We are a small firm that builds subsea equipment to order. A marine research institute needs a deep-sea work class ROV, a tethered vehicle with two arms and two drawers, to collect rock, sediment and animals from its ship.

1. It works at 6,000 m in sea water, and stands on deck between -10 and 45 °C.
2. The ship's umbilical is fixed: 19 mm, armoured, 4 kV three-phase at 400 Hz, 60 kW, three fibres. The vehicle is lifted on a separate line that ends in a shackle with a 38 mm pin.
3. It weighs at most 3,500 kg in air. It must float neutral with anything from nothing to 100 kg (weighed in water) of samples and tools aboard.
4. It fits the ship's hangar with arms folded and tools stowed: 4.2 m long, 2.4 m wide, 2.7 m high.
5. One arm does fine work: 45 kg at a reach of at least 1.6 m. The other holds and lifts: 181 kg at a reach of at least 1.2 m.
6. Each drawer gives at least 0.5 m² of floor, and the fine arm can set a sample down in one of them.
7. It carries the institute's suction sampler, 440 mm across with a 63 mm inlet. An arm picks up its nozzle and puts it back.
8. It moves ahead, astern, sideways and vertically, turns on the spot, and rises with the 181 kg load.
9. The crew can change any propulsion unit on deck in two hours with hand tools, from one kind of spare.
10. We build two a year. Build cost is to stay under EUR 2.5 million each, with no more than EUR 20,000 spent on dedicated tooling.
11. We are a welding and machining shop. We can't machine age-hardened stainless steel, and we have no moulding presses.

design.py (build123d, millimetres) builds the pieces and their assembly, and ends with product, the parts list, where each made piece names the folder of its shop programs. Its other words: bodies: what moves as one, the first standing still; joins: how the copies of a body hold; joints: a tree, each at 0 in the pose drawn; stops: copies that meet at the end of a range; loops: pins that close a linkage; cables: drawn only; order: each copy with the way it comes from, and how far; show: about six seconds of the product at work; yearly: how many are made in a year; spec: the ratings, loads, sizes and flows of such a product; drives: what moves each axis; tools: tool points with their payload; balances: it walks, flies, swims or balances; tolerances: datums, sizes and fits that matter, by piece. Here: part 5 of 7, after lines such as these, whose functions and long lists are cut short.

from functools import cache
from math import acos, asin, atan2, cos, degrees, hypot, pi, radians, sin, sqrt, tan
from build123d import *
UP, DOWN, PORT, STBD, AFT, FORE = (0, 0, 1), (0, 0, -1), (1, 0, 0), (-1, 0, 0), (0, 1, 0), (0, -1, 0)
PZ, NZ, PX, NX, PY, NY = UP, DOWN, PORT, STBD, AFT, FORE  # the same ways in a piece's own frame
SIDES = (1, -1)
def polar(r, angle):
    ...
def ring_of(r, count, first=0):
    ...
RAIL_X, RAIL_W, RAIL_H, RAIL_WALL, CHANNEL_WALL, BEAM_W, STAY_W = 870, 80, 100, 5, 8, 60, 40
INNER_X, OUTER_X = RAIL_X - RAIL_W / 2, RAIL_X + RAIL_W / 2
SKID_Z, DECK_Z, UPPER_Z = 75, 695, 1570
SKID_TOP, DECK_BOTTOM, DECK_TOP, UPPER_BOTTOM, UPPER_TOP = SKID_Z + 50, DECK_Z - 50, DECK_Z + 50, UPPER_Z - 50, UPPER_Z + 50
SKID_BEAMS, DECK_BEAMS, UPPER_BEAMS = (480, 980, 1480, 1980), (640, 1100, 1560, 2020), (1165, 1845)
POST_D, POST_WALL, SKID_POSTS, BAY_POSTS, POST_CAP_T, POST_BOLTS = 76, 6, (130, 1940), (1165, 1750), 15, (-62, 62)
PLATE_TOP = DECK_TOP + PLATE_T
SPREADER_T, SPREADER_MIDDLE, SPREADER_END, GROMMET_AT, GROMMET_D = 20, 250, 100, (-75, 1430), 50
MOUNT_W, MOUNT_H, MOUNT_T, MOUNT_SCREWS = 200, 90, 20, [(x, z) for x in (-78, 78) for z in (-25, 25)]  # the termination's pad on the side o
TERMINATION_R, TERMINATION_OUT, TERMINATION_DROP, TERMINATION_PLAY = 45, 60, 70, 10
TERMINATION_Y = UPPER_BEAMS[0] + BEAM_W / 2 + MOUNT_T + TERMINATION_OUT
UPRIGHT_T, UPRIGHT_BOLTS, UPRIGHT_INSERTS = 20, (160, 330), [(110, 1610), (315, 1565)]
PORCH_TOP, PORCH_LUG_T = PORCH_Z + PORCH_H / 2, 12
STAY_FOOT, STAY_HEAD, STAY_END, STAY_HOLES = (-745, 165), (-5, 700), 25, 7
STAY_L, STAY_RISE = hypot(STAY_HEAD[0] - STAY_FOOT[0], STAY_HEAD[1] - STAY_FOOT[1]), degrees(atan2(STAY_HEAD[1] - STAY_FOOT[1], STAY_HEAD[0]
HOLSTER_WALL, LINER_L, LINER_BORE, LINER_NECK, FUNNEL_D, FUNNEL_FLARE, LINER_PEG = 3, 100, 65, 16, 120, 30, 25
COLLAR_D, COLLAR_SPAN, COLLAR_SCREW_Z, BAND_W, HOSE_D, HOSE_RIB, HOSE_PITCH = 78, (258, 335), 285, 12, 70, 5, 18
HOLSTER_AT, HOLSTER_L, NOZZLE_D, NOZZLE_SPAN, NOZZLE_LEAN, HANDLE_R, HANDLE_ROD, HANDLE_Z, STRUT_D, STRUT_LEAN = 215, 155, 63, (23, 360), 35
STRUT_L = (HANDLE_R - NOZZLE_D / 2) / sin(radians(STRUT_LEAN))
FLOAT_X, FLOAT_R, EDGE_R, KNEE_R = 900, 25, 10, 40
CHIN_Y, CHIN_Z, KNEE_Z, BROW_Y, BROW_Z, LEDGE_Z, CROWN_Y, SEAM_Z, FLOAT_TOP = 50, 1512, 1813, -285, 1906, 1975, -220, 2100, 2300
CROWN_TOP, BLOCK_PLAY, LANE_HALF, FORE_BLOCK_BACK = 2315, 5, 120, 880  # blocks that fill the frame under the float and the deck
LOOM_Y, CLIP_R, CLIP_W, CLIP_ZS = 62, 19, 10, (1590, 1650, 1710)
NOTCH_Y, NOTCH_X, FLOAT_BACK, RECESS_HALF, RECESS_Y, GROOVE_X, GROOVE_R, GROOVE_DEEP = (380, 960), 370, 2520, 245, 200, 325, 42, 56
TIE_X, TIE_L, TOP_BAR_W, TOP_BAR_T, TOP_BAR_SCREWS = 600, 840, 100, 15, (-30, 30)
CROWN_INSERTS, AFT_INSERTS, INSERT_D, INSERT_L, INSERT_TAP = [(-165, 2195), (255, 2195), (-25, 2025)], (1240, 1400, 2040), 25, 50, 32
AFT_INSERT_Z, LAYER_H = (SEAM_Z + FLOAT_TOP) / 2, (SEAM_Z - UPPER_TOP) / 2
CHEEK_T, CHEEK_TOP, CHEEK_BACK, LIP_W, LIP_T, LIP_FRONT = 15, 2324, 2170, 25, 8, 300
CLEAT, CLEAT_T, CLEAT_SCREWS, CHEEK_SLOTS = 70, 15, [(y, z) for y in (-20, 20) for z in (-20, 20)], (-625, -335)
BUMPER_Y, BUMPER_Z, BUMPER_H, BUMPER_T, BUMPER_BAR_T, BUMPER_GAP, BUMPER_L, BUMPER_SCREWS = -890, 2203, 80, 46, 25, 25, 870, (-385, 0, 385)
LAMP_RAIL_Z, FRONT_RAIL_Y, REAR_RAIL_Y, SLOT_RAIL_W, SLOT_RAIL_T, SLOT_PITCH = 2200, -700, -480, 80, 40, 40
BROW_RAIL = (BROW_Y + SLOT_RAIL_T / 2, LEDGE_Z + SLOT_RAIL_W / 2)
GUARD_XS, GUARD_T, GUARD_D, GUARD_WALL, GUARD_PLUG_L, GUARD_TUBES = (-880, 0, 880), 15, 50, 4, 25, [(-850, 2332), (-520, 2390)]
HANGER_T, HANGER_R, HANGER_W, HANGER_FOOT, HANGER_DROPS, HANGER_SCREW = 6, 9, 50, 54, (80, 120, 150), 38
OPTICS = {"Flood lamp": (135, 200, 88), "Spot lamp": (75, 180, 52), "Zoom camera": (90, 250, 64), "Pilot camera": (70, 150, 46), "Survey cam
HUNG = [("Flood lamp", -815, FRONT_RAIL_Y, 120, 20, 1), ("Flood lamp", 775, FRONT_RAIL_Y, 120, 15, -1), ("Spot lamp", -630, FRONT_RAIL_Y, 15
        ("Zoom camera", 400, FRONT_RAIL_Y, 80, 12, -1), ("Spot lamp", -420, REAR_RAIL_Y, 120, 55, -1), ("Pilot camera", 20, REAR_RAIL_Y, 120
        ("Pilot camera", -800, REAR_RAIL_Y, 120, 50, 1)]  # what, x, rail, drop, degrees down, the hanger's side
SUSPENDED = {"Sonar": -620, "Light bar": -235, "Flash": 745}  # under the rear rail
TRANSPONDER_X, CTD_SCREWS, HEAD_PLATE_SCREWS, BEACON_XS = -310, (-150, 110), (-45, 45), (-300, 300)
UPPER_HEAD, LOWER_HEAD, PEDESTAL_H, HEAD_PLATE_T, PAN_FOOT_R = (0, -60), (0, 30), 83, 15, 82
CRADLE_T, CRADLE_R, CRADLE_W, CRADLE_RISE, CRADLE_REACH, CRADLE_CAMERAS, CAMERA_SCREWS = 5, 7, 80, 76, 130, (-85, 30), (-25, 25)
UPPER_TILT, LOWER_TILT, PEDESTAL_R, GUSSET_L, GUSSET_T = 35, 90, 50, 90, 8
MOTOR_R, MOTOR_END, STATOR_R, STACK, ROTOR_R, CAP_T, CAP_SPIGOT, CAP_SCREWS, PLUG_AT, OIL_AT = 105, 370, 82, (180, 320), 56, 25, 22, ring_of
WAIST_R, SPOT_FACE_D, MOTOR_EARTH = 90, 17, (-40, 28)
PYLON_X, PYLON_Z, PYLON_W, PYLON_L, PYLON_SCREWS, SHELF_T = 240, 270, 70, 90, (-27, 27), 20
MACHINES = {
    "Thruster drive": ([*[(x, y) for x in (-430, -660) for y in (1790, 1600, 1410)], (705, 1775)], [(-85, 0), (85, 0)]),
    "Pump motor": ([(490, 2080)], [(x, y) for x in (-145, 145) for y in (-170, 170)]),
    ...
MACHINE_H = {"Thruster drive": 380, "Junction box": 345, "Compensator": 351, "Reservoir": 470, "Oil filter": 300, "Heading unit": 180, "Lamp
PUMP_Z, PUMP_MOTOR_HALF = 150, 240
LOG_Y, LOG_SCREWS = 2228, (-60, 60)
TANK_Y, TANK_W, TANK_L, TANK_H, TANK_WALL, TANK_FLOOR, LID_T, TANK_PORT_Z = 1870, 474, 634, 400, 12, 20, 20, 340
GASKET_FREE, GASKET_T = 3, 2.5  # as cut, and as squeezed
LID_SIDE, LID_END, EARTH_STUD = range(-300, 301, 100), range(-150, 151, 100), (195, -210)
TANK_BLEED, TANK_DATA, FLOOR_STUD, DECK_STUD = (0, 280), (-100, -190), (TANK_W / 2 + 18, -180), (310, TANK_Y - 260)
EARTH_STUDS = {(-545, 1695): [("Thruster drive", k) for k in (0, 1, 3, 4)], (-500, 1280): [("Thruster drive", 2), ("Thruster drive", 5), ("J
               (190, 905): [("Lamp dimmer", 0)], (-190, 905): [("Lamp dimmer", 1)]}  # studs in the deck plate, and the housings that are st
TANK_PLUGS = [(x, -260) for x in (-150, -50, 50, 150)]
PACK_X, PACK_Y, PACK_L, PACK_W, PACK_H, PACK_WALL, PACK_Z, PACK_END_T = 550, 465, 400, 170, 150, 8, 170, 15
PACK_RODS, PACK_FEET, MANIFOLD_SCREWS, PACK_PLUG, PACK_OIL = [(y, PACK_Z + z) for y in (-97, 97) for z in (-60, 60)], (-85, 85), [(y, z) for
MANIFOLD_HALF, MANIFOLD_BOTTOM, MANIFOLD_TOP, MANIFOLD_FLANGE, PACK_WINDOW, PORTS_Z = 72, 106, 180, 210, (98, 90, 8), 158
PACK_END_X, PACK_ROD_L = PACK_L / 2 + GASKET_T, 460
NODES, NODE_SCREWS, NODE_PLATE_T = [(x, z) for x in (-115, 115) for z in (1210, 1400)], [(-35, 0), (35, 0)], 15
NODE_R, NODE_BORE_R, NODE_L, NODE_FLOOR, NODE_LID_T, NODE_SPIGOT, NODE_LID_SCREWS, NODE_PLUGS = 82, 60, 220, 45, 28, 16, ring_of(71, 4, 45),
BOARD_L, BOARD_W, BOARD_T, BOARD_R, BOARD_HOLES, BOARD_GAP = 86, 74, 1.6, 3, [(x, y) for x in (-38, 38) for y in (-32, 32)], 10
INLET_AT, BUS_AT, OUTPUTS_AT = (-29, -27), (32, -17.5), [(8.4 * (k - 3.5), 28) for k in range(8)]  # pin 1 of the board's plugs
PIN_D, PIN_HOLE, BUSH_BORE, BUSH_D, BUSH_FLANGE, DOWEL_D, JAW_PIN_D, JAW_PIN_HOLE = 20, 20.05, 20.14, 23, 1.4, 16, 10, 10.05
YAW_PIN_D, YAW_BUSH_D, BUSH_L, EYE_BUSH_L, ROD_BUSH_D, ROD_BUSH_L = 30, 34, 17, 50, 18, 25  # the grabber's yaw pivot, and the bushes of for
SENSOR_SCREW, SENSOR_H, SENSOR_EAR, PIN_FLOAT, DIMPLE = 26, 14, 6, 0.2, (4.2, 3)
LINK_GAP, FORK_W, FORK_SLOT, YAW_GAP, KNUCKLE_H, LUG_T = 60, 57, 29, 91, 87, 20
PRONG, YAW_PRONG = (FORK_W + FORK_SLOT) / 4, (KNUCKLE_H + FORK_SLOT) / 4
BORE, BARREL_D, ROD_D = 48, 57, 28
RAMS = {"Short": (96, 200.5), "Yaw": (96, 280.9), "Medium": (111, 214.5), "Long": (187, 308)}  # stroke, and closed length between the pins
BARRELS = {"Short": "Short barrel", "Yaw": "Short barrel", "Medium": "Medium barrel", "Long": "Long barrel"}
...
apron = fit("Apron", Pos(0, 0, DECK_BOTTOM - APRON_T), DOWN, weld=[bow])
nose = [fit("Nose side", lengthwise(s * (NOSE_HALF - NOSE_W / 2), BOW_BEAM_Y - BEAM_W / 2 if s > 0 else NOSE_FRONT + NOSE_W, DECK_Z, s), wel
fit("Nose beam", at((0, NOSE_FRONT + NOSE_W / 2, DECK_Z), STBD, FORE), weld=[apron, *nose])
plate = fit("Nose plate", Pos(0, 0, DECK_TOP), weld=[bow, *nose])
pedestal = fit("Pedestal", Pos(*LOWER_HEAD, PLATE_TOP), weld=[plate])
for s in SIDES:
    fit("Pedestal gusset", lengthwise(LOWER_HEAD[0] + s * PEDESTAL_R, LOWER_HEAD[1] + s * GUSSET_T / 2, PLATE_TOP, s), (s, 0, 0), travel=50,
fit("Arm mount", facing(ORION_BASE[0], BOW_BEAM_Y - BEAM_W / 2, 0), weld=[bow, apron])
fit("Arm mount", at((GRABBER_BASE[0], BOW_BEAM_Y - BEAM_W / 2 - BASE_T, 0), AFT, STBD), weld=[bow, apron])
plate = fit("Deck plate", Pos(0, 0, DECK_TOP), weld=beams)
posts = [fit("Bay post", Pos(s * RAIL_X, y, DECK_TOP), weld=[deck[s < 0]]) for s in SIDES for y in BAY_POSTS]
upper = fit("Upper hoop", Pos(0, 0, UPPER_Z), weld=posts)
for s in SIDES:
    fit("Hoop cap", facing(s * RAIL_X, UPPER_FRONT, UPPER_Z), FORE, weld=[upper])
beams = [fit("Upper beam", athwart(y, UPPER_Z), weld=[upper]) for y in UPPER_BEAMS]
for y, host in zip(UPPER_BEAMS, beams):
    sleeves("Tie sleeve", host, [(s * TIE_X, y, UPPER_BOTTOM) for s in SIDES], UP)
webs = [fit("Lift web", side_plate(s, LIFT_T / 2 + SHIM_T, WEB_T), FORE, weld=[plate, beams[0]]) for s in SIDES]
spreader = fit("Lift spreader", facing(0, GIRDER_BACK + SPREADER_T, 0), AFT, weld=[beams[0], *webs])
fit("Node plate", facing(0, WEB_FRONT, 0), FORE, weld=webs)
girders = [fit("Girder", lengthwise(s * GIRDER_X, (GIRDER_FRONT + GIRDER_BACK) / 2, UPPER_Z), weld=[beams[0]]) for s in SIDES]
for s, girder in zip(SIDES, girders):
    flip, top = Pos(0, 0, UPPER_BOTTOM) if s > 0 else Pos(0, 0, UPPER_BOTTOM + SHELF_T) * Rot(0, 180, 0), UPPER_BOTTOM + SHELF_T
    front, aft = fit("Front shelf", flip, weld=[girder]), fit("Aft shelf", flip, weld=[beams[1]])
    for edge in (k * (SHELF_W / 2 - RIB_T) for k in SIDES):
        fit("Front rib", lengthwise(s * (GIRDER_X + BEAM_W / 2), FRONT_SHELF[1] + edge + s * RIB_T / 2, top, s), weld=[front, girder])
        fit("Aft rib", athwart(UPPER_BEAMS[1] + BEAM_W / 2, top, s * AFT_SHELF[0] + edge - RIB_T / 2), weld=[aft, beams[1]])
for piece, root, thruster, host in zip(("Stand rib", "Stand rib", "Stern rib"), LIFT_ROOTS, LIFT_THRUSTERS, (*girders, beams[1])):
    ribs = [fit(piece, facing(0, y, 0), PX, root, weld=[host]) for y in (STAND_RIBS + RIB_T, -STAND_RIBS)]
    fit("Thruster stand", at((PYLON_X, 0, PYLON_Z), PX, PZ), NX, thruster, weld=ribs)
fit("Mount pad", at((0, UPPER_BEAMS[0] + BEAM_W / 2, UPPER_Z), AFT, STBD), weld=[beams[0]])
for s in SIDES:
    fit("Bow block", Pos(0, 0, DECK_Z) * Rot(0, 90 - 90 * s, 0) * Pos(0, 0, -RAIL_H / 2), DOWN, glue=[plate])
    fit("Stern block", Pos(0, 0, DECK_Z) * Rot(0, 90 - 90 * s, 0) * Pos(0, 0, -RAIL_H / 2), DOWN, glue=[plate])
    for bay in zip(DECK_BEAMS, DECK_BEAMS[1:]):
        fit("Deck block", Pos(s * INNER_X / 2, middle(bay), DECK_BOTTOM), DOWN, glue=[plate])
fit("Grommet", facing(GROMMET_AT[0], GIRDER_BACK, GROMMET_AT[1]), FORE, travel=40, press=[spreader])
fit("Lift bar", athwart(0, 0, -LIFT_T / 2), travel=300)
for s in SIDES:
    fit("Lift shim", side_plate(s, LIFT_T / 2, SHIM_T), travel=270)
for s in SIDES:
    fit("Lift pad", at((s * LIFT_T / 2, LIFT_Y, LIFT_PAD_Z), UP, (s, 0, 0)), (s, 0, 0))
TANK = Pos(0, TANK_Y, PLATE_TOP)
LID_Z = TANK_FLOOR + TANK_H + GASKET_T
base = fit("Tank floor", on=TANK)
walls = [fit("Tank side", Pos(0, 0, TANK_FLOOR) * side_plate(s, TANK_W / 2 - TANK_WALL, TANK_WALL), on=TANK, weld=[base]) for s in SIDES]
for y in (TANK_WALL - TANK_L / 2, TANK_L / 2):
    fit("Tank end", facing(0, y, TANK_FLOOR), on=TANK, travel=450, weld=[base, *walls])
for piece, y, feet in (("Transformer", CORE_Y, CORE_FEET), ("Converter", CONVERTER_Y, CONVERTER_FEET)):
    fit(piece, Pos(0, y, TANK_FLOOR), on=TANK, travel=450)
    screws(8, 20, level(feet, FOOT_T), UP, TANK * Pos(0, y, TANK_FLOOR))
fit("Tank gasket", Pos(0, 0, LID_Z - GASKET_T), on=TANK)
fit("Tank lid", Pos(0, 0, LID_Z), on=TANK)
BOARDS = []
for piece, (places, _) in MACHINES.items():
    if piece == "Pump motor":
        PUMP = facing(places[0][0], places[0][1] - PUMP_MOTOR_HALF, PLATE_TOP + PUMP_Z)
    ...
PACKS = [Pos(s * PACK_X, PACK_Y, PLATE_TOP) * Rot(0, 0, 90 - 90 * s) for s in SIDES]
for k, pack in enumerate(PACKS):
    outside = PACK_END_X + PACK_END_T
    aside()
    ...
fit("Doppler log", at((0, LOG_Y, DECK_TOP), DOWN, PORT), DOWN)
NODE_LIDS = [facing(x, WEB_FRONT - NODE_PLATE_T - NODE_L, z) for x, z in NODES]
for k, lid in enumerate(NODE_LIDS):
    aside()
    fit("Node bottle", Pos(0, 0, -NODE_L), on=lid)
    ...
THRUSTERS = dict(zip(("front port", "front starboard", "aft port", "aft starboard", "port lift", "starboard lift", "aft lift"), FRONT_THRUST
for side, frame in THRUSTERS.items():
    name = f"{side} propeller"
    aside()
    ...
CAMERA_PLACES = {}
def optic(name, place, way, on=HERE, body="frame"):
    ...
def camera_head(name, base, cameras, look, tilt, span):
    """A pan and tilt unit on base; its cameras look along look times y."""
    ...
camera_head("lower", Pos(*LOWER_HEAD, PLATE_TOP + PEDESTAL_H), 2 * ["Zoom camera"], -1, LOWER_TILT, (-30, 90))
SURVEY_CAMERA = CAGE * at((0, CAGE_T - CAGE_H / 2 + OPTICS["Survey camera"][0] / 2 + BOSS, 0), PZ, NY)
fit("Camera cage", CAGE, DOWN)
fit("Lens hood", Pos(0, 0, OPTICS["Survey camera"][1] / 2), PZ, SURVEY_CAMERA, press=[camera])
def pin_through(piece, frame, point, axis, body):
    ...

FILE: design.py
def sensed_pivot(piece, axis, inner, inner_body, lock, prong, outer, outer_body, ears=PX):
    """A pin that a set screw, coming from lock, ties to the inner link, and the sensor on the fork that reads it; inner and outer are the links' frames at the pivot."""
    d, length = PINS[piece]
    axis, back = Vector(axis), tuple(-Vector(axis))
    fit(piece, at(axis * length / 2, axis, lock), tuple(axis), inner, inner_body, length + 5)
    several("Pin lock screw", [tuple(axis * prong + Vector(lock) * d / 2)], lock, inner, inner_body)
    several("Sensor magnet", [tuple(axis * -length / 2)], back, inner, inner_body)
    seat = outer * at(axis * (PIN_FLOAT - length / 2), back, ears)
    fit("Joint sensor", way=PZ, on=seat, body=outer_body, travel=30)
    screws(6, 16, level(ring_of(SENSOR_SCREW, 2), SENSOR_EAR), PZ, seat, outer_body)


def fork_bush(piece, host, frame, point, inward, body):
    """Pressed in from between the fork's cheeks, so that its flange takes the thrust."""
    JOINS.extend([name, host, "press"] for name in several(piece, [point], inward, frame, body, BUSH_L + 3))


def bushes(piece, host, frame, point, axis, width, body):
    for s in SIDES:
        way = tuple(Vector(axis) * s)
        JOINS.extend([name, host, "press"] for name in several(piece, shifted([point], way, width / 2), way, frame, body))


def dowel(length, host, frame, point, axis, body):
    JOINS.extend([name, host, "press"] for name in several(f"Dowel 16x{length}", shifted([point], axis, -length / 2), axis, frame, body, 100))


ROD_PINS = {"Rod pin": (FORK_W - 2, PRONG), "Yaw rod pin": (KNUCKLE_H - 2, YAW_PRONG)}  # long, and where its flat is


def rod_pin(piece, frame, point, axis, lock, body):
    """A cylinder rod's pin, and the set screw that keeps it, coming from lock."""
    fit(piece, at(point, axis, lock), axis, frame, body, 100)
    several("Rod pin screw", shifted(shifted([point], axis, ROD_PINS[piece][1]), lock, DOWEL_D / 2), lock, frame, body, 20)


CYLINDERS = {}


def cylinder(name, size, foot, eye, axis, carrier, driven, ports=1):
    """Builds a cylinder between two pins, and closes its loop; gives what meets at each end of its stroke."""
    stroke, closed = RAMS[size]
    run = Vector(eye) - Vector(foot)
    frame = at(foot, run, Vector(axis).cross(run) * ports)
    CYLINDERS[name] = frame, stroke
    mouth, tip, case, ram = frame * Pos(0, 0, barrel_end(stroke)), frame * Pos(0, 0, run.length), f"{name} barrel", f"{name} rod"
    aside()
    parts = [fit(BARRELS[size], on=frame, body=case)]
    JOINS.extend([nipple, parts[0], "weld"] for nipple in several("Hose nipple", barrel_ports(stroke), PX, frame, case))
    fit("Eye bush", at((0, EYE_BUSH_L / 2, 0), PY), PY, frame, case, 70, press=[parts[0]])
    aside()
    parts.append(fit(f"{size} piston rod", on=tip, body=ram))
    for piece, (_, z, _) in (("Wear band", WEAR_BAND), ("Piston seal", PISTON_SEAL)):
        fit(piece, Pos(0, 0, BARREL_FLOOR - closed + z + 0.1), NZ, tip, ram, press=[parts[1]])
    bring(f"{name} piston", PZ, frame)
    aside()
    gland = fit("Gland", on=mouth, body=case)
    fit("Gland back-up ring", Pos(0, 0, GLAND_SEAL_Z + GROOVE_W / 2), NZ, mouth, case)
    fit("Gland O-ring", Pos(0, 0, GLAND_SEAL_Z), NZ, mouth, case, press=[gland])
    fit("Rod seal", Pos(0, 0, ROD_SEAL[1] + ROD_SEAL[2] - 5.7), NZ, mouth, case, press=[gland])
    fit("Rod wiper", Pos(0, 0, WIPER_Z), PZ, mouth, case, press=[gland])
    bring(f"{name} gland", PZ, frame)
    fit("Rod bush", at((0, ROD_BUSH_L / 2, 0), PY), PY, tip, ram, 40, press=[parts[1]])
    bring(f"{name} cylinder", NZ, frame, 100)
    joint(case, "hinge", carrier, case, frame, PY, (-10, 115) if size == "Long" else (-25, 25))
    joint(ram, "slide", case, ram, frame, PZ, (closed, closed + stroke), run.length)
    ends = [[parts[1], parts[0]], [parts[1], gland]]
    LOOPS.append({"between": [ram, driven], "at": eye, "axis": axis})
    drive(ram, parts, *pull_of(BORE, 0), 30, True)
    return ends


def ended_by(ends):
    """The last joint's range ends where its cylinder's stroke does."""
    STOPS.extend({"joint": JOINTS[-1]["name"], "at": end, "between": pair} for end, pair in zip(JOINTS[-1]["range"], ends))


def arm_base(arm, origin, up, knuckle, lug, bush, anchor, eye, yaw, span):
    """The base, whose y points inboard, with the knuckle and the yaw cylinder; gives the knuckle's frame and copy."""
    base, name = at(origin, up, FORE), f"{arm} yaw"
    frame = at(origin, UP, FORE) * Rot(0, 0, yaw * up[2])
    aside()
    host = fit(knuckle, on=frame, body=name)
    ends = cylinder(name, "Yaw" if arm == "Orion" else "Short", spot(base, anchor), spot(frame, eye), up, "frame", name)
    rod_pin("Yaw rod pin", frame, (*eye, 0), PZ, NX, name)
    aside()
    back = fit("Base plate", athwart(0, 0, -BASE_BACK - BASE_T), on=base)
    for s, z, inside in ((1, YAW_GAP / 2, YAW_GAP / 2 - LUG_BOSS_L), (-1, -YAW_GAP / 2 - LUG_T, -YAW_GAP / 2)):
        cheek = fit(lug, Pos(0, 0, z), PX, base, weld=[back])
        fit("Pin boss", Pos(*anchor, inside), PX, base, weld=[cheek])
        fork_bush(bush, cheek, base, (0, 0, s * YAW_GAP / 2), (0, 0, -s), "frame")
        reached_by(heading(base, (150, 0, 0)))
    bring(f"{arm} base", NX, base)
    if arm == "Orion":
        sensed_pivot("Orion yaw pin", PZ, frame, name, NY, YAW_PRONG, base, "frame")
    else:
        pin_through("Grabber yaw pin", frame, (0, 0, 0), NZ, name)
    pin_through("Base pin", HERE, spot(base, anchor), UP, "frame")
    bring(f"{arm} root", FORE)
    screws(12, 35, [(-BASE_BACK, y, z) for y, z in BASE_BOLTS], PX, base)
    joint(name, "hinge", "frame", name, base, PZ, span, yaw)
    ended_by(ends)
    return frame, host


def wrist(arm, back, carrier, hand_kind, bar, travel, full, turn=0):
    """Builds a wrist whose housing stands on back, as far as its crosshead; bar: the setting of the jaw's relief valve. Gives the palm's frame."""
    hand, slide = f"{arm} wrist", f"{arm} jaw"
    frame = back * Rot(0, 0, turn)
    face = frame * Pos(0, 0, SPINDLE_END)
    housing = fit("Wrist housing", on=back, body=carrier)
    bearings = [unit(("Wrist bearing inner", "Wrist bearing outer"), Pos(0, 0, z), (hand, carrier), way, frame) for z, way in zip(WRIST_BEARINGS_Z, (NZ, PZ))]
    fit("Lip seal", Pos(0, 0, LIP_SEAL[3]), PZ, frame, carrier, press=[housing])
    spindle = fit("Wrist spindle", on=frame, body=hand, travel=200)
    fit("Lock ring", way=NZ, on=frame, body=hand)
    for point in TRANSFERS:
        aside()
        tube = fit("Transfer tube", Pos(*point, LOCK_SPAN[0]), on=frame, body=hand)
        for s in SIDES:
            fit("Transfer back-up ring", Pos(*point, LOCK_SPAN[0] + s * (TRANSFER_SEAL_Z - 1.05 - BACK_UP_T / 2) - BACK_UP_T / 2), (0, 0, s), frame, hand, 20)
            fit("Transfer O-ring", Pos(*point, LOCK_SPAN[0] + s * TRANSFER_SEAL_Z), (0, 0, s), frame, hand, 20, press=[tube])
        bring(tube, NZ, frame, 100)
    aside()
    motor = [copy("Gerotor case", back, carrier), copy("Gerotor rotor", frame, hand)]
    put(motor, NZ, frame)
    fit("Gerotor O-ring", Pos(0, 0, GEROTOR_SEAL_Z), PZ, back, carrier, press=motor[:1])
    bring(f"{arm} gerotor", NZ, frame, 150)
    JOINS.extend([part, seat, "press"] for pair in bearings for part, seat in zip(pair, (spindle, housing)))
    for angle_round, z in WRIST_PORTS:
        adapters([(PORT_SEAT_R, 0, z)], PX, back * Rot(0, 0, angle_round), carrier)
    screws(8, 16, [(STAY_SEAT_R, 0, z) for _, z in GEROTOR_STAYS], PX, back * Rot(0, 0, GEROTOR_STAYS[0][0]), carrier)
    out = face * Pos(0, 0, travel)
    aside()
    palm_copy = fit(f"{hand_kind} palm", on=face, body=hand)
    fit("Palm back-up ring", Pos(0, 0, PALM_SEAL_Z + GROOVE_W / 2), NZ, face, hand)
    fit("Palm O-ring", Pos(0, 0, PALM_SEAL_Z), NZ, face, hand, press=[palm_copy])
    fit("Jaw rod back-up ring", Pos(0, 0, PALM_SEAL_Z + GROOVE_W / 2), NZ, face, hand)
    fit("Jaw rod O-ring", Pos(0, 0, PALM_SEAL_Z), NZ, face, hand, press=[palm_copy])
    fit("Jaw wiper", Pos(0, 0, PALM_WIPER_Z), PZ, face, hand, press=[palm_copy])
    aside()
    piston = fit("Jaw piston", on=out, body=slide)
    fit("Jaw back-up ring", Pos(0, 0, JAW_SEAL_Z + GROOVE_W / 2), NZ, out, slide)
    fit("Jaw O-ring", Pos(0, 0, JAW_SEAL_Z), NZ, out, slide, press=[piston])
    fit("Jaw back-up ring", Pos(0, 0, JAW_SEAL_Z - GROOVE_W / 2 - BACK_UP_T), NZ, out, slide)
    bring(f"{arm} jaw piston", NZ, frame)
    fit(f"{hand_kind} crosshead", Pos(0, 0, PISTON_FACE), PZ, out, slide)
    bring(f"{arm} palm", PZ, frame)
    screws(10, 25, level(PALM_SCREWS, PALM_T), PZ, face, hand)
    joint(hand, "hinge", carrier, hand, frame, PZ)
    joint(slide, "slide", hand, slide, face, PZ, (0, full), travel)
    STOPS.extend({"joint": slide, "at": end - travel, "between": [piston, other]} for end, other in ((0, spindle), (full, palm_copy)))
    drive(hand, motor, 170, 205, 210)
    drive(slide, [spindle, piston], *pull_of(JAW_BORE, JAW_ROD, bar), 10, True)
    return face


def bell_crank(arm, side, piece, half, lever, angle, full, pin_piece, head=1):
    """One of a hand's two bell cranks; half is the palm's frame, turned to that side; head: the face on which both pins have their heads."""
    x, z = lever[0]
    name, frame = f"{arm} crank {side}", half * facing(x, 0, z) * Rot(0, 0, -angle)
    fit(piece, frame, heading(half, PX), body=name)
    pin_through(pin_piece, half, (x, 0, z), (0, head * (3 - 2 * side), 0), f"{arm} wrist")
    joint(name, "hinge", f"{arm} wrist", name, frame, NZ, (0, full), angle)
    LOOPS.append({"type": "slot", "between": [f"{arm} jaw", name], "at": spot(frame, lobe_at(lever)), "axis": heading(frame, PZ), "along": heading(half, PX)})
    return frame, name


def axial(frame, x, z=0):
    """Turns a link's frame so that z runs along the link and x points up."""
    return frame * at((x, 0, z), PX, PZ)


def in_plane(point):
    return point[0], 0, point[1]


def orion_joint(name, on, frame, ends):
    joint(f"Orion {name}", "hinge", on, f"Orion {name}", frame, NY, ORION_RANGE[name], ORION_POSE[name])
    ended_by(ends)


# The dexterous arm
KNUCKLE, _ = arm_base("Orion", ORION_BASE, UP, "Orion knuckle", "Base lug", "Bush", ORION_YAW_PIN, ORION_YAW_EYE, ORION_POSE["yaw"], ORION_RANGE["yaw"])
ARM = KNUCKLE * Pos(*in_plane(SHOULDER)) * Rot(0, -ORION_POSE["shoulder"], 0)
ELBOW = ARM * Pos(UPPER_ARM, 0, 0) * Rot(0, -ORION_POSE["elbow"], 0)
ROLL = axial(ELBOW, 0, ELBOW_OFFSET)
FORE_ARM = ROLL * Pos(0, 0, ROLL_SPAN[1]) * Rot(0, 0, ORION_POSE["roll"])
YOKE = FORE_ARM * Pos(0, 0, FOREARM) * Rot(0, ORION_POSE["pitch"], 0)
ends = cylinder("Orion shoulder", "Medium", spot(ARM, (SHOULDER_ANCHOR, 0, 0)), spot(KNUCKLE, in_plane(SHOULDER_EYE)), heading(ARM, PY), "Orion shoulder", "Orion yaw", -1)
rod_pin("Rod pin", KNUCKLE, in_plane(SHOULDER_EYE), PY, NZ, "Orion yaw")
aside()
for piece, (_, _, z0, z1) in (("Arm spine", SPINE), ("Arm tie", TIE)):
    fit(piece, athwart(0, (z0 + z1) / 2), (0, 0, z0 / abs(z0)), ARM, "Orion shoulder")
for s, piece in zip(SIDES, ("Upper arm left", "Upper arm right")):
    aside()
    plate = fit(piece, at((0, s * LINK_GAP / 2, 0), (0, s, 0), PX), (0, s, 0), ARM, "Orion shoulder")
    for x in (0, UPPER_ARM):
        fork_bush("Bush", plate, ARM, (x, s * LINK_GAP / 2, 0), (0, -s, 0), "Orion shoulder")
    bring(piece.lower(), (0, s, 0), ARM, 150)
    screws(8, 25, [(x, s * (LINK_GAP / 2 + ARM_PLATE_T - 9), z) for x, z in ARM_SCREWS], (0, s, 0), ARM, "Orion shoulder")
bring("upper arm", PX, ARM, 400)
sensed_pivot("Sensor pin", PY, KNUCKLE * Pos(*in_plane(SHOULDER)), "Orion yaw", PZ, PRONG, ARM, "Orion shoulder")
pin_through("Arm pin", ARM, (SHOULDER_ANCHOR, 0, 0), NY, "Orion shoulder")
orion_joint("shoulder", "Orion yaw", ARM, ends)
aside()
fit("Elbow block", on=ELBOW, body="Orion elbow")
motor = unit(("Roll actuator case", "Roll actuator output"), HERE, ("Orion elbow", "Orion roll"), PX, ROLL)
screws(10, 25, level(ELBOW_SCREWS, ELBOW_PAD[0] + 11), NZ, ELBOW, "Orion elbow")
forearm = fit("Forearm", on=FORE_ARM, body="Orion roll")
for s in SIDES:
    fork_bush("Bush", forearm, FORE_ARM, (0, s * LINK_GAP / 2, FOREARM), (0, -s, 0), "Orion roll")
    reached_by(heading(FORE_ARM, (0, 0, 100)))
screws(8, 25, level(ROLL_SCREWS, FOREARM_FLANGE), PZ, FORE_ARM, "Orion roll")
ends = cylinder("Orion elbow", "Short", spot(ARM, (UPPER_ARM - ANCHOR, 0, 0)), spot(ELBOW, in_plane(ELBOW_EYE)), heading(ARM, PY), "Orion shoulder", "Orion elbow")
rod_pin("Rod pin", ELBOW, in_plane(ELBOW_EYE), PY, PX, "Orion elbow")
bring("elbow", PX, ARM, 400)
sensed_pivot("Sensor pin", PY, ELBOW, "Orion elbow", NX, PRONG, ARM * Pos(UPPER_ARM, 0, 0), "Orion shoulder")
pin_through("Arm pin", ARM, (UPPER_ARM - ANCHOR, 0, 0), NY, "Orion shoulder")
orion_joint("elbow", "Orion shoulder", ELBOW, ends)
joint("Orion roll", "hinge", "Orion elbow", "Orion roll", ROLL, PZ, ORION_RANGE["roll"], ORION_POSE["roll"])
drive("Orion roll", motor, 340, 400, 45, True)
aside()
ORION_PALM = wrist("Orion", YOKE * Pos(0, 0, WRIST_START), "Orion pitch", "Finger", FINGER_BAR, jaw_travel(FINGER_LEVER, ORION_POSE["jaw"]), 2 * LOBE_BACK)
for side in (1, 2):
    half, swing = ORION_PALM * Rot(0, 0, 180 * (side - 1)), polar(JAW_LINK, 90 - ORION_POSE["jaw"])
    frame, crank = bell_crank("Orion", side, "Jaw crank", half, FINGER_LEVER, ORION_POSE["jaw"], 2 * CRANK_LEAN, "Crank pin")
    finger, link, lateral = f"Orion finger {side}", f"Orion link {side}", (0, 3 - 2 * side, 0)
    tip, inner = half * facing(JAW_PIVOT[0] + swing[0], 0, JAW_PIVOT[1] + swing[1]), half * facing(INNER_PIVOT[0], 0, INNER_PIVOT[1]) * Rot(0, 0, -ORION_POSE["jaw"])
    fit("Jaw finger", tip, heading(half, PZ), body=finger, travel=60)
    pin_through("Crank pin", half, (JAW_PIVOT[0] + swing[0], 0, JAW_PIVOT[1] + swing[1]), lateral, finger)
    for z, way in ((FINGER_HALF + 0.2, PZ), (-FINGER_HALF - 0.2 - LINK_T, NZ)):
        fit("Jaw link", Pos(0, 0, z), way, inner, link, 30)
    for y in (0, JAW_LINK):
        pin_through("Link pin", inner, (0, y, 0), (0, 0, 2 * side - 3), link)
    joint(finger, "hinge", crank, finger, tip, PZ, (0, 2 * CRANK_LEAN), ORION_POSE["jaw"])
    joint(link, "hinge", "Orion wrist", link, inner, NZ, (0, 2 * CRANK_LEAN), ORION_POSE["jaw"])
    LOOPS.append({"between": [link, finger], "at": spot(inner, (0, JAW_LINK, 0)), "axis": heading(inner, PZ)})
fit("Wrist yoke", way=NZ, on=YOKE, body="Orion pitch")
screws(8, 35, level(WRIST_SCREWS, YOKE_FLANGE[0]), NZ, YOKE, "Orion pitch")
ends = cylinder("Orion pitch", "Short", spot(FORE_ARM, (0, 0, FOREARM - ANCHOR)), spot(YOKE, in_plane(WRIST_EYE)), heading(YOKE, PY), "Orion roll", "Orion pitch")
rod_pin("Rod pin", YOKE, in_plane(WRIST_EYE), PY, PX, "Orion pitch")
bring("Orion hand", PZ, FORE_ARM, 110)
reached_by(heading(FORE_ARM, (110, 0, 0)), heading(FORE_ARM, (0, 600, 0)))
sensed_pivot("Sensor pin", NY, YOKE, "Orion pitch", NX, PRONG, FORE_ARM * Pos(0, 0, FOREARM), "Orion roll", PZ)
pin_through("Arm pin", FORE_ARM, (0, 0, FOREARM - ANCHOR), PY, "Orion roll")
orion_joint("pitch", "Orion roll", YOKE * Rot(0, 0, 180), ends[::-1])

# The grabber
GRABBER, host = arm_base("grabber", GRABBER_BASE, DOWN, "Grabber knuckle", "Grabber lug", "Yaw bush", GRABBER_YAW_PIN, GRABBER_YAW_EYE, GRABBER_POSE["yaw"], GRABBER_RANGE["yaw"])
BOOM_FRAME = GRABBER * Pos(*in_plane(BOOM_PIVOT)) * Rot(0, -GRABBER_POSE["shoulder"], 0)
BOOM_AXIS, lift, reach = axial(BOOM_FRAME, 0, BOOM_OFFSET), "grabber shoulder", "grabber boom"
bushes("Long bush", host, GRABBER, in_plane(BOOM_PIVOT), PY, PINS["Knuckle pin"][1], "grabber yaw")
aside()
sleeve = fit("Boom sleeve", on=BOOM_AXIS, body=lift)
fit("Boom clevis", Pos(*in_plane(BOOM_EYE)), NZ, BOOM_FRAME, lift, weld=[sleeve])
aside()
tube = fit("Boom tube", on=BOOM_AXIS, body=reach)
FLANGE = BOOM_AXIS * Pos(0, 0, BOOM_SPAN[1]) * Rot(0, 0, -45)
fit("Boom flange", on=FLANGE, body=reach, weld=[tube])
ram = unit(("Boom ram barrel", "Boom ram rod"), Pos(0, 0, BOOM_PINS[0]), (lift, reach), NZ, BOOM_AXIS, 450)
dowel(80, tube, BOOM_AXIS, (0, 0, BOOM_PINS[1]), PY, reach)
aside()
BACK = FLANGE * Pos(0, 0, BOOM_FLANGE_T)
GRABBER_PALM = wrist("grabber", BACK, reach, "Claw", OIL_BAR, 0, PALM_SPIGOT + 2 * LOBE_BACK - CLAW_SPIGOT, 135)
for side, piece, thick, length, s in ((1, "Wide carrier", CARRIER_T, 110, 1), (2, "Narrow carrier", NARROW_T, 65, -1)):
    frame, crank = bell_crank("grabber", side, piece, GRABBER_PALM * Rot(0, 0, 180 * (side - 1)), CLAW_LEVER, 0, CLAW_OPEN, "Claw pin", -1)
    for z, way in ((thick / 2, PZ), (-thick / 2 - CLAW_T, NZ)):
        fit("Claw", Pos(0, 0, z), PX, frame, crank)
    bolts(8, length, level(CLAW_SCREWS, s * (thick / 2 + CLAW_T)), (0, 0, s), thick + 2 * CLAW_T, on=frame, body=crank, kind="Screw")
bring("grabber hand", PZ, FLANGE)
screws(8, 30, level(WRIST_SCREWS), NZ, FLANGE, reach)
fit("Front guide", Pos(0, 0, FRONT_GUIDE_Z), NZ, BOOM_AXIS, lift, 500)
fit("Tail guide", Pos(0, 0, TAIL_GUIDE_Z), NZ, BOOM_AXIS, reach)
for s in SIDES:
    screws(6, 8, [(s * BOOM / 2, y, TAIL_GUIDE_Z) for y in GUIDE_SCREWS], (s, 0, 0), BOOM_AXIS, reach)
bring("inner boom", PZ, BOOM_AXIS, 500)
ends = cylinder(lift, "Long", spot(GRABBER, in_plane(BOOM_FOOT)), spot(BOOM_FRAME, in_plane(BOOM_EYE)), heading(GRABBER, PY), "grabber yaw", lift)
rod_pin("Rod pin", BOOM_FRAME, in_plane(BOOM_EYE), PY, NZ, lift)
for s, piece in zip(SIDES, ("Boom plate left", "Boom plate right")):
    screws(8, 16, [(s * SLEEVE / 2, y, FRONT_GUIDE_Z) for y in GUIDE_SCREWS], (s, 0, 0), BOOM_AXIS, lift, "Button screw")
    aside()
    plate = fit(piece, at((0, s * SLEEVE / 2, 0), (0, s, 0), PX), (0, s, 0), BOOM_FRAME, lift)
    fit("Ram boss", at((BOOM_PINS[0], s * BOSS_GAP, BOOM_OFFSET), (0, s, 0)), (0, -s, 0), BOOM_FRAME, lift, weld=[plate])
    bring(piece.lower(), (0, s, 0), BOOM_FRAME, 150)
    screws(8, 16, [(x, s * (SLEEVE / 2 + BOOM_PLATE_T - 11.5), z) for x, z in BOOM_SCREWS], (0, s, 0), BOOM_FRAME, lift)
    for x, z in BOOM_DOWELS:
        dowel(BOOM_DOWEL_L, plate, BOOM_FRAME, (x, s * (SLEEVE / 2 - SLEEVE_WALL + BOOM_DOWEL_L / 2), z), (0, s, 0), lift)
pin_through("Boom pin", BOOM_AXIS, (0, 0, BOOM_PINS[0]), PY, lift)
bring("boom", UP, travel=25)
reached_by((0, -300, 0))
pin_through("Boom pin", BOOM_FRAME, (0, 0, 0), PY, lift)
pin_through("Knuckle pin", GRABBER, in_plane(BOOM_FOOT), PY, "grabber yaw")
joint(lift, "hinge", "grabber yaw", lift, BOOM_FRAME, NY, GRABBER_RANGE["shoulder"], GRABBER_POSE["shoulder"])
ended_by(ends)
joint(reach, "slide", lift, reach, BOOM_AXIS, PZ, (0, BOOM_STROKE))

STOPS += [{"joint": reach, "at": end, "between": ram} for end in (0, BOOM_STROKE)]
drive(reach, ram, *pull_of(40, 22), 80, True)

# ---- Float
aside()
halves = [Rot(0, 90 - 90 * s, 0) for s in SIDES]
bottom = [fit("Float body", Pos(0, 0, UPPER_TOP + LAYER_H / 2) * half) for half in halves]
blocks = [fit("Float body", Pos(0, 0, SEAM_Z - LAYER_H / 2) * half, glue=[block]) for half, block in zip(halves, bottom)]
top = [fit("Float top", Pos(0, 0, AFT_INSERT_Z) * half, glue=[block]) for half, block in zip(halves, blocks)]
JOINS += [[*pair, "glue"] for pair in (bottom, blocks, top)]
chin = fit("Float chin", way=FORE, glue=bottom)
brow = fit("Float brow", way=FORE, glue=[chin, *blocks])
crown = fit("Float crown", way=FORE, glue=[brow, *blocks, *top])
for s in SIDES:
    for z in CLIP_ZS:
        fit("Loom clip", Pos(s * GROOVE_X, LOOM_Y, z), FORE, glue=[chin])
fit("Fore block", Pos(0, 0, UPPER_BOTTOM), DOWN, glue=bottom)
for s, block in zip(SIDES, bottom):
    fit("Aft block", Pos(s * (LANE_HALF + AFT_BLOCK[0] / 2), middle(UPPER_BEAMS), UPPER_BOTTOM), DOWN, glue=[block])
for s, block in zip(SIDES, top):
    for host, points in ((chin, UPRIGHT_INSERTS), (crown, CROWN_INSERTS), (block, CHEEK_INSERTS[len(CROWN_INSERTS):])):
        JOINS += [[name, host, "glue"] for name in several("Float insert", [(s * FLOAT_X, y, z) for y, z in points], (s, 0, 0), travel=60)]
bring("float", UP, travel=1000)
TIES = [(s * TIE_X, y) for s in SIDES for y in UPPER_BEAMS]
for y in UPPER_BEAMS:
    fit("Top bar", athwart(y, FLOAT_TOP + TOP_BAR_T / 2))
several("Tie rod", level(TIES, FLOAT_TOP + TOP_BAR_T + 22), UP, travel=TIE_L)
for x, y in TIES:
    several("Lock nut M16", [(x, y, UPPER_BOTTOM)], DOWN)
    reached_by((0, middle(BAY_POSTS) - y, 0), (x, 0, 0))
several("Lock nut M16", level(TIES, FLOAT_TOP + TOP_BAR_T), UP)
for piece, x in zip(("Flasher", "Radio beacon"), BEACON_XS):
    fit(piece, Pos(x, UPPER_BEAMS[1], FLOAT_TOP + TOP_BAR_T))
for s in SIDES:
    out, face = (s, 0, 0), s * (OUTER_X + UPRIGHT_T)
    fit("Upright", side_plate(s, OUTER_X, UPRIGHT_T), out)
    bolts(12, 120, [(face, y, DECK_Z) for y in UPRIGHT_BOLTS], out, UPRIGHT_T + RAIL_W)
    reached_by((0, 0, -85), (0, 250, 0), (s * 400, 0, 0))
    bolts(12, 45, [(face, y, z) for y, z in UPRIGHT_INSERTS], out, washer=True)

# ---- Light rack
aside()
RAIL = at((0, *BROW_RAIL), PORT, UP)
fit("Brow rail", RAIL)
for x, way in zip(HEAD_PLATE_SCREWS, (STBD, PORT)):
    fit("Slot nut", athwart(BROW_RAIL[0], LEDGE_Z, x), way, travel=1000)
fit("Head plate", Pos(0, 0, LEDGE_Z - HEAD_PLATE_T), DOWN)
screws(8, 25, [(x, BROW_RAIL[0], LEDGE_Z - HEAD_PLATE_T) for x in HEAD_PLATE_SCREWS], DOWN)
fit("CTD probe", Pos(0, SLOT_RAIL_T / 2, 0), PY, RAIL)
screws(8, 55, [(0, -SLOT_RAIL_T / 2, z) for z in CTD_SCREWS], NY, RAIL)
camera_head("upper", at((*UPPER_HEAD, LEDGE_Z - HEAD_PLATE_T), DOWN, PORT), ("Pilot camera", "Zoom camera"), 1, UPPER_TILT, (-30, 90))
bring("brow rail", FORE, travel=500)
aside()
fit("Front lamp rail", athwart(FRONT_RAIL_Y, LAMP_RAIL_Z))
fit("Rear lamp rail", athwart(REAR_RAIL_Y, LAMP_RAIL_Z))
aside()
bracket = fit("Guard bracket", athwart(0, 0, -GUARD_T / 2))
for y, z in GUARD_TUBES:
    tube = fit("Guard tube", athwart(y, z), PORT, travel=1000, weld=[bracket])
    for s in SIDES:
        fit("Guard plug", at((s * GUARD_HALF, y, z), (s, 0, 0)), (s, 0, 0), weld=[tube])
for s in SIDES:
    fit("Guard end", side_plate(s, GUARD_HALF, GUARD_T), (s, 0, 0))
    screws(12, 35, [(s * (GUARD_HALF + GUARD_T), y, z) for y, z in GUARD_TUBES], (s, 0, 0), kind="Flange screw")
bring("guard", UP)
RAIL_BOTTOM, RAIL_TOP = LAMP_RAIL_Z - SLOT_RAIL_T / 2, LAMP_RAIL_Z + SLOT_RAIL_T / 2
screws(8, 55, [(x, y, RAIL_BOTTOM) for x in GUARD_XS for y in (FRONT_RAIL_Y, REAR_RAIL_Y)], DOWN)
fit("Transponder", Pos(TRANSPONDER_X, FRONT_RAIL_Y, RAIL_TOP))
screws(8, 55, [(TRANSPONDER_X, FRONT_RAIL_Y, RAIL_BOTTOM)], DOWN)
for piece, x in SUSPENDED.items():
    fit(piece, at((x, REAR_RAIL_Y, RAIL_BOTTOM), DOWN, PORT), DOWN)
screws(8, 55, [(x, REAR_RAIL_Y, RAIL_TOP) for x in SUSPENDED.values()], UP)
HUNG_PLACES = []
for k, (piece, x, y, drop, down, side) in enumerate(HUNG):
    hanger = lengthwise(hanger_face(piece, x, side), y, RAIL_BOTTOM, side)
    HUNG_PLACES.append(at((x, y, RAIL_BOTTOM - drop), (0, *polar(1, 180 + down)), (side, 0, 0)))
    aside()
    fit("Hanger", hanger)
    optic(piece, HUNG_PLACES[-1], (-side, 0, 0))
    screws(8, 16, [(HANGER_T, -drop, 0)], PX, hanger)
    bring(f"lamp {k + 1}", DOWN)
    screws(8, 20, [(HANGER_SCREW, -HANGER_T, 0)], NY, hanger)
bring("lamp rails", FORE, travel=500)
aside()
fit("Bumper bar", athwart(BUMPER_Y + BUMPER_BAR_T / 2, BUMPER_Z))
for x in BUMPER_XS:
    fit("Bumper", athwart(BUMPER_Y - BUMPER_T / 2, BUMPER_Z, x), FORE)
bolts(8, 40, [(x + dx, BUMPER_Y - BUMPER_T + 22, BUMPER_Z + dz) for x in BUMPER_XS for dx in BUMPER_SCREWS for dz in (-20, 20)], FORE, washer=True, kind="Screw")
bring("bumper", FORE)
for s in SIDES:
    out, face = (s, 0, 0), s * (OUTER_X + CHEEK_T)
    aside()
    cheek = fit("Cheek", side_plate(s, OUTER_X, CHEEK_T))
    fit("Cheek lip", lengthwise(face + s * LIP_W / 2, 0, CHEEK_TOP - LIP_T / 2, -1), weld=[cheek])
    for y, z in CLEATS:
        fit("Cheek cleat", Pos(0, y, z) * side_plate(s, OUTER_X - CLEAT_T, CLEAT_T), (-s, 0, 0))
    screws(8, 30, [(face, y, z) for y, z in CLEAT_HOLES], out)
    bring(f"cheek {s}", out)
    bolts(12, 40, [(face, y, z) for y, z in CHEEK_INSERTS], out, washer=True)
    screws(8, 30, [(face, y, z) for y, z in CHEEK_SCREWS], out)

# ---- Stays and the suction nozzle
for s in SIDES:
    out, stay = (s, 0, 0), at((s * (OUTER_X - STAY_W / 2), *STAY_FOOT), (0, *polar(1, STAY_RISE)), PORT)
    aside()
    bar = fit("Stay", stay)
    sleeves("Stay sleeve", bar, [spot(stay, (-STAY_W / 2, 0, z)) for z in (0, STAY_L)], PORT)
    if s < 0:
        NOZZLE = at(spot(stay, (0, -STAY_W / 2, HOLSTER_AT)), heading(stay, NY), PORT) * Rot(0, -NOZZLE_LEAN, 0)
        fit("Holster", on=NOZZLE, weld=[bar])
        liner = fit("Holster liner", Pos(0, 0, HOLSTER_L), PZ, NOZZLE)
        for k in SIDES:
            several("Liner screw", [(0, k * LINER_BORE / 2, HOLSTER_L - LINER_PEG)], (0, k, 0), NOZZLE)
        lip = fit("Holster lip", Pos(0, 0, HOLSTER_L + LIP_SEAT[0]), PZ, NOZZLE, press=[liner])
    bring(f"stay {s}", FORE, travel=100)
    bolts(12, 70, [(s * OUTER_X, *STAY_FOOT)], out, STAY_W + PORCH_LUG_T)
    bolts(12, 80, [(s * (OUTER_X + UPRIGHT_T), *STAY_HEAD)], out, STAY_W + UPRIGHT_T)
aside()
tube = fit("Nozzle", NOZZLE)
STRUT = Pos(HANDLE_R, 0, HANDLE_Z - HANDLE_ROD / 2) * Rot(0, STRUT_LEAN, 0) * Pos(0, 0, -STRUT_L)
struts = [fit("Nozzle strut", STRUT, PX, NOZZLE * Rot(0, 0, turn), weld=[tube]) for turn in (60, 180, 300)]
fit("Nozzle ring", Pos(0, 0, HANDLE_Z), PZ, NOZZLE, weld=struts)
aside()
fit("Collar band", Pos(0, 0, COLLAR_SPAN[0] + 4) * Rot(0, 0, 120), PZ, NOZZLE, clamp=[fit("Nozzle collar", on=NOZZLE)])
bring("collar", PZ, NOZZLE)
several("Collar screw", [(NOZZLE_D / 2, 0, COLLAR_SCREW_Z)], PX, NOZZLE)
cuff = fit("Hose cuff", Pos(0, 0, COLLAR_SPAN[1]), PZ, NOZZLE, press=[tube])
fit("Hose clamp", Pos(0, 0, COLLAR_SPAN[1] + 6), PZ, NOZZLE, clamp=[cuff])
bring("nozzle", PZ, NOZZLE, HOLSTER_L + LINER_NECK + FUNNEL_H)
JOINS.append([tube, lip, "press"])  # a push fit of about 100 N in the lip, from which an arm pulls it

# ---- The umbilical's termination comes down the float's shaft ready potted, and leaves the same way
TERMINATION = Pos(0, TERMINATION_Y, UPPER_Z)
fit("Termination", TERMINATION, AFT, travel=TERMINATION_PLAY)
reached_by((0, 0, 1000))
screws(12, 35, [(x, SHELF_T - TERMINATION_OUT, z) for x, z in MOUNT_SCREWS], AFT, TERMINATION)


# ======================================================================== cables and hoses
CABLES, LEAD, HOSE = [], "black rubber", "#262626 plastic"


def via(frame, point, body="frame", way=None):
    return body, spot(frame, point), way and heading(frame, way)


def end(frame, point, way, body="frame"):
    """A socket or port, and the way it faces."""
    return via(frame, point, body, way)


def cable(d, finish, *stations):
    """Lays a cable from one end to the other, through stations; a plain point is a tie on the frame."""
    stations = [s if isinstance(s[0], str) else via(HERE, s) for s in stations]
    points = [Vector(s[1]) for s in stations]
    runs = [(b - a).normalized() for a, b in zip(points, points[1:])]
    ways = [Vector(stations[0][2]), *[Vector(s[2]) if s[2] else (a + b).normalized() for s, a, b in zip(stations[1:], runs, runs[1:])], -Vector(stations[-1][2])]
    CABLES.append({"d": d, "finish": finish, "through": [[s[0], s[1], tuple(way)] for s, way in zip(stations, ways)]})


def plug(frame, point, way=PZ):
    return end(frame, shifted([point], way, PLUG_L)[0], way)


def adapter(frame, point, way=PZ, body="frame"):
    return end(frame, shifted([point], way, ADAPTER_L)[0], way, body)


def node_plug(node, k):
    return plug(NODE_LIDS[node], (*NODE_PLUGS[k], NODE_LID_T))


def tank_plug(k):
    return end(TANK, (*TANK_PLUGS[k], LID_Z + LID_T + PENETRATOR_L), UP)


def atop(piece, k=0, x=0, y=0):
    return end(Pos(*MACHINES[piece][0][k], PLATE_TOP), (x, y, MACHINE_H[piece]), PZ)


def tail(piece, place, body="frame"):
    return end(place, (0, 0, -OPTICS[piece][1] / 2), NZ, body)


def mirrored(s, *points):
    return [(s * x, y, z) for x, y, z in points]


def hub(k):
    return atop("Telemetry hub", 0, *ring_of(58, 13, 7)[k])


# ---- Power and earth
EARTH = "#3f9a3a plastic"
LID_EARTH, FLOOR_EARTH = end(TANK, (*EARTH_STUD, LID_Z + LID_T + 8), UP), end(TANK, (*FLOOR_STUD, TANK_FLOOR + 8), UP)
cable(19, LEAD, end(TERMINATION, (0, 12, -TERMINATION_DROP), DOWN), (20, 1430, 1390), tank_plug(2))
cable(6, EARTH, end(TERMINATION, (25, 0, -TERMINATION_DROP), DOWN), (150, 1480, 1370), LID_EARTH)
cable(6, EARTH, LID_EARTH, via(TANK, (TANK_W / 2 - 5, -205, LID_Z + 60), way=PORT), via(TANK, (TANK_W / 2 + 28, -190, 330), way=DOWN), FLOOR_EARTH)
cable(6, EARTH, FLOOR_EARTH, via(TANK, (TANK_W / 2 + 45, -235, 80)), end(HERE, (*DECK_STUD, PLATE_TOP + 8), UP))
EARTH_LUGS = {"Thruster drive": (69, 0, 80), "Lamp dimmer": (52, 0, 80), "Junction box": (85, 50, 80), "Pump motor": (120, -150, PUMP_Z)}  # a round housing has its lug toward the stud
for stud, housings in EARTH_STUDS.items():
    for piece, k in housings:
        (x, y), lug = MACHINES[piece][0][k], EARTH_LUGS[piece]
        toward = 0 if lug[1] else degrees(atan2(stud[1] - y, stud[0] - x))
        cable(6, EARTH, end(Pos(x, y, PLATE_TOP) * Rot(0, 0, toward), lug, PX), end(HERE, (*stud, PLATE_TOP + 8), UP))
cable(16, LEAD, tank_plug(0), (-260, 1530, 1340), (-540, 1320, 1300), atop("Junction box", 0, 50, 20))
cable(14, LEAD, tank_plug(3), (290, 1640, 1320), (450, 1790, 1200), end(PUMP, (0, 120, -45), PY))
CROSSING = [(-220, 1370, 1440), (0, 1370, 1450), (330, 1370, 1440)]
for k, (x, y) in enumerate(MACHINES["Thruster drive"][0]):
    box = atop("Junction box", 0, 45 - 20 * k if x < 0 else 68, 55)
    ties = [((box[1][0] + x) / 2 - 30 * (x < -500), (box[1][1] + y) / 2, 1215 + 0.13 * abs(y - box[1][1]))] if x < 0 else [(-480, 1330, 1340), *shifted(CROSSING, AFT, 130), (580, 1620, 1330)]
    cable(12, LEAD, box, *ties, atop("Thruster drive", k, -14))
for k, ties in enumerate(([(-400, 1200, 1260), (0, 1205, 1215), (150, 1130, 1190)], [(-420, 1130, 1225), (-250, 1070, 1170)])):
    cable(10, LEAD, atop("Junction box", 0, 70, -20 - 18 * k), *ties, atop("Lamp dimmer", k, 0, 22))

for k, side, ties in ((5, "front starboard", [(-720, 1300, 1300), (-770, 1000, 1280), (-775, 720, 1240)]), (4, "starboard lift", [(-620, 1450, 1350), (-640, 1145, 1335), (-830, 880, 1425), (-918, 718, 1500)]), (3, "aft starboard", [(-720, 1715, 1240), (-812, 1785, 1222)]),
                      (2, "front port", [(-370, 1385, 1340), *CROSSING, (700, 1150, 1350), (785, 760, 1270)]), (1, "port lift", [(-375, 1500, 1340), *shifted(CROSSING, AFT, 16), (600, 1145, 1315), (830, 880, 1425), (918, 718, 1500)]),
                      (6, "aft port", [(760, 1700, 1240), (815, 1760, 1230)]), (0, "aft lift", [(-370, 1850, 1280), (-230, 2130, 1270), (-80, 2365, 1290)])):
    cable(14, LEAD, atop("Thruster drive", k, 14), *ties, plug(THRUSTERS[side], (*PLUG_AT, MOTOR_END + CAP_T)))

for frame in THRUSTERS.values():
    cable(8, LEAD, end(frame, (*PLUG_AT, MOTOR_END + CAP_T - PLUG_STUD), NZ), end(frame, (*PLUG_AT, STACK[1] + 20), PZ))
    inside, run = frame * Pos(*PLUG_AT, MOTOR_END - CAP_SPIGOT), Vector(MOTOR_EARTH) - Vector(PLUG_AT)
    inside *= Rot(0, 0, degrees(atan2(run.Y, run.X)))
    cable(2.5, EARTH, end(inside, (0, 0, CAP_SPIGOT + CAP_T - PLUG_STUD), NZ), via(inside, (0, 0, 6), way=NZ), via(inside, (10, 0, -4), way=PX), end(inside, (run.length - 5, 0, -3), NX))
CONVERTER_TOP, WINDING_TOP = TANK_FLOOR + 330, TANK_FLOOR + 310
for k, (x, y) in enumerate(TANK_PLUGS):
    stud = end(TANK, (x, y, LID_Z), DOWN)
    cable(10, LEAD, stud, *([via(TANK, (x / 2, -150, 380), way=AFT), end(TANK, (0, -15, WINDING_TOP), UP)] if k == 2 else [end(TANK, (x, y, CONVERTER_TOP), UP)]))
cable(6, LEAD, end(TANK, (*TANK_DATA, LID_Z + LID_T - PLUG_STUD), DOWN), end(TANK, (*TANK_DATA, CONVERTER_TOP), UP))
cable(12, LEAD, end(TANK, (-140, -15, WINDING_TOP), UP), via(TANK, (-140, -85, 400), way=FORE), end(TANK, (-140, -150, CONVERTER_TOP), UP))

# ---- Twin leads from the boards' plugs to the bulkhead connectors and the valves' coils
WIRE, HEADER_TOP = "red plastic", BOARD_GAP + BOARD_T + 7
PACK_BOARDS, NODE_BOARDS = BOARDS[:-len(NODES)], BOARDS[-len(NODES):]
for n, board in enumerate(PACK_BOARDS):
    half = n % len(MANIFOLD_BOARDS)
    at_x = MANIFOLD_BOARDS[half]
    for d, (x, y), z in ((2.5, INLET_AT, 0), (1.5, BUS_AT, 3)):
        height = PACK_PLUG[1] - MANIFOLD_TOP + z - 3 * half
        cable(d, WIRE, end(board, (PLUG_STUD - PACK_END_T - GASKET_T - at_x, PACK_PLUG[0] - 3 * half, height), PX), via(board, (x - 16, y, height - 4), way=PX), end(board, (x, y, HEADER_TOP), PZ))
    for k, ((x, y), (u, v)) in enumerate(zip(OUTPUTS_AT[::-1], COILS[half * len(OUTPUTS_AT):])):
        lane = 2 * (k // 4) + 4 * half - 3
        cable(1.5, WIRE, end(board, (x, y, HEADER_TOP), PZ), via(board, (x + 16, y + k - 4, 36 + 2 * k), way=PX), via(board, (u - at_x - 12, v + lane, COIL_H + 11), way=PX), end(board, (u - at_x, v + lane, COIL_H), PZ))
for board in NODE_BOARDS:
    r, stud = NODE_PLUGS[0][0], PLUG_STUD - NODE_LID_T - NODE_SPIGOT

    def round_board(side, aside_by):
        return end(side, (r, aside_by, stud), PZ), via(side, (r, aside_by, -3), way=PZ), via(side, (r + 8, aside_by, 5), way=PX), via(side, (r + 21, aside_by, 18), way=PZ)

    for k, ((x, y), turn) in enumerate(zip((INLET_AT, *OUTPUTS_AT), (270, 180, 180, 180, 90, 90, 0, 0, 0))):
        side, aside_by = board * Rot(0, 0, turn), 2 * (k % 3) - 3
        cable(1.5, WIRE, *round_board(side, aside_by), via(side, (r + 6, aside_by, 36 + k), way=NX), end(board, (x, y, HEADER_TOP), PZ))
    for turn in (0, 90, 180, 270):  # the plugs' video and data, and the trunk's 26 V and Ethernet
        side = board * Rot(0, 0, turn)
        cable(2, WIRE, *round_board(side, 3), via(side, (r + 12, 3, 42)), end(side, (r, 3, CARD_Z), NZ))
    cable(1.5, WIRE, end(board, (*BUS_AT, HEADER_TOP), PZ), end(board, (*BUS_AT, CARD_Z), NZ))

# ---- Fibre, 26 V and data
TRUNK = 1  # a node's plug that leads to its board's inlet and its card
cable(8, LEAD, end(TERMINATION, (-25, 0, -TERMINATION_DROP), DOWN), via(HERE, (GROMMET_AT[0], GIRDER_BACK + SPREADER_T + 30, GROMMET_AT[1]), way=FORE), via(HERE, (GROMMET_AT[0], GIRDER_BACK - 15, GROMMET_AT[1]), way=FORE), (-260, 960, 1330), hub(1))
cable(12, LEAD, tank_plug(1), (-110, 1480, 1330), (-300, 1150, 1200), (-370, 950, 1190), hub(2))
cable(8, LEAD, hub(3), (-520, 1010, 1230), atop("Junction box", 0, 30, -55))
cable(8, LEAD, atop("Telemetry hub", 0, -20), (-395, 950, 1215), (-320, 1150, 1225), (-170, 1560, 1350), plug(TANK, (*TANK_DATA, LID_Z + LID_T)))
cable(8, LEAD, atop("Telemetry hub", 0, 20), (-360, 950, 1220), (-280, 1160, 1245), (0, 1320, 1300), (320, 1620, 1350), (465, 1860, 1200), end(PUMP, (0, 120, -105), PY))
for node, (x, z) in enumerate(NODES):
    socket = node_plug(node, TRUNK)
    cable(10, LEAD, hub(12 - node), (-300, 650 + 12 * node, 1200 + 0.4 * (z - NODES[0][1])), (-215, 525 - 12 * node, socket[1][2] + 20), *[(30, 505, socket[1][2] + 20)][:x > 0], socket)
for k, (s, pack) in enumerate(zip(SIDES, PACKS)):
    cable(10, LEAD, hub(8 - k), (-330, 640, 1130), *([(-60, 600, 1075), (190, 490, 1030)] if s > 0 else [(-215, 500, 1030)]), plug(pack, (-PACK_END_X - PACK_END_T, *PACK_PLUG), NX))
cable(10, LEAD, hub(0), (-280, 790, 1140), end(HERE, (-145, 770, 1030), STBD))
cable(8, LEAD, node_plug(2, 3), (95, 510, 1100), atop("Heading unit"))
WELL_TIES = [(-115, 500, 1100), (-120, 330, 880), (-110, 260, 700)]
cable(8, LEAD, node_plug(0, 3), *WELL_TIES, (-70, 420, 605), (0, 900, 605), (0, 2000, 615), end(HERE, (0, LOG_Y - 78, 660), FORE))
cable(8, LEAD, node_plug(0, 3), *shifted(WELL_TIES, PORT, 10), (-50, 230, 510), tail("Survey camera", SURVEY_CAMERA))
cable(8, LEAD, hub(6), (-440, 690, 1170), (-230, 570, 1085), (-40, 400, 1060), (0, 220, 920), end(HERE, (0, LOWER_HEAD[1] + 49, 885), AFT))
for x in CRADLE_CAMERAS:
    cable(8, LEAD, node_plug(2, 2), (x / 2 + 30, 420, 1130), via(HERE, (x, 60, 1170), way=(0, -0.8, 0.6)), tail("Zoom camera", CAMERA_PLACES["lower", x], "lower tilt"))
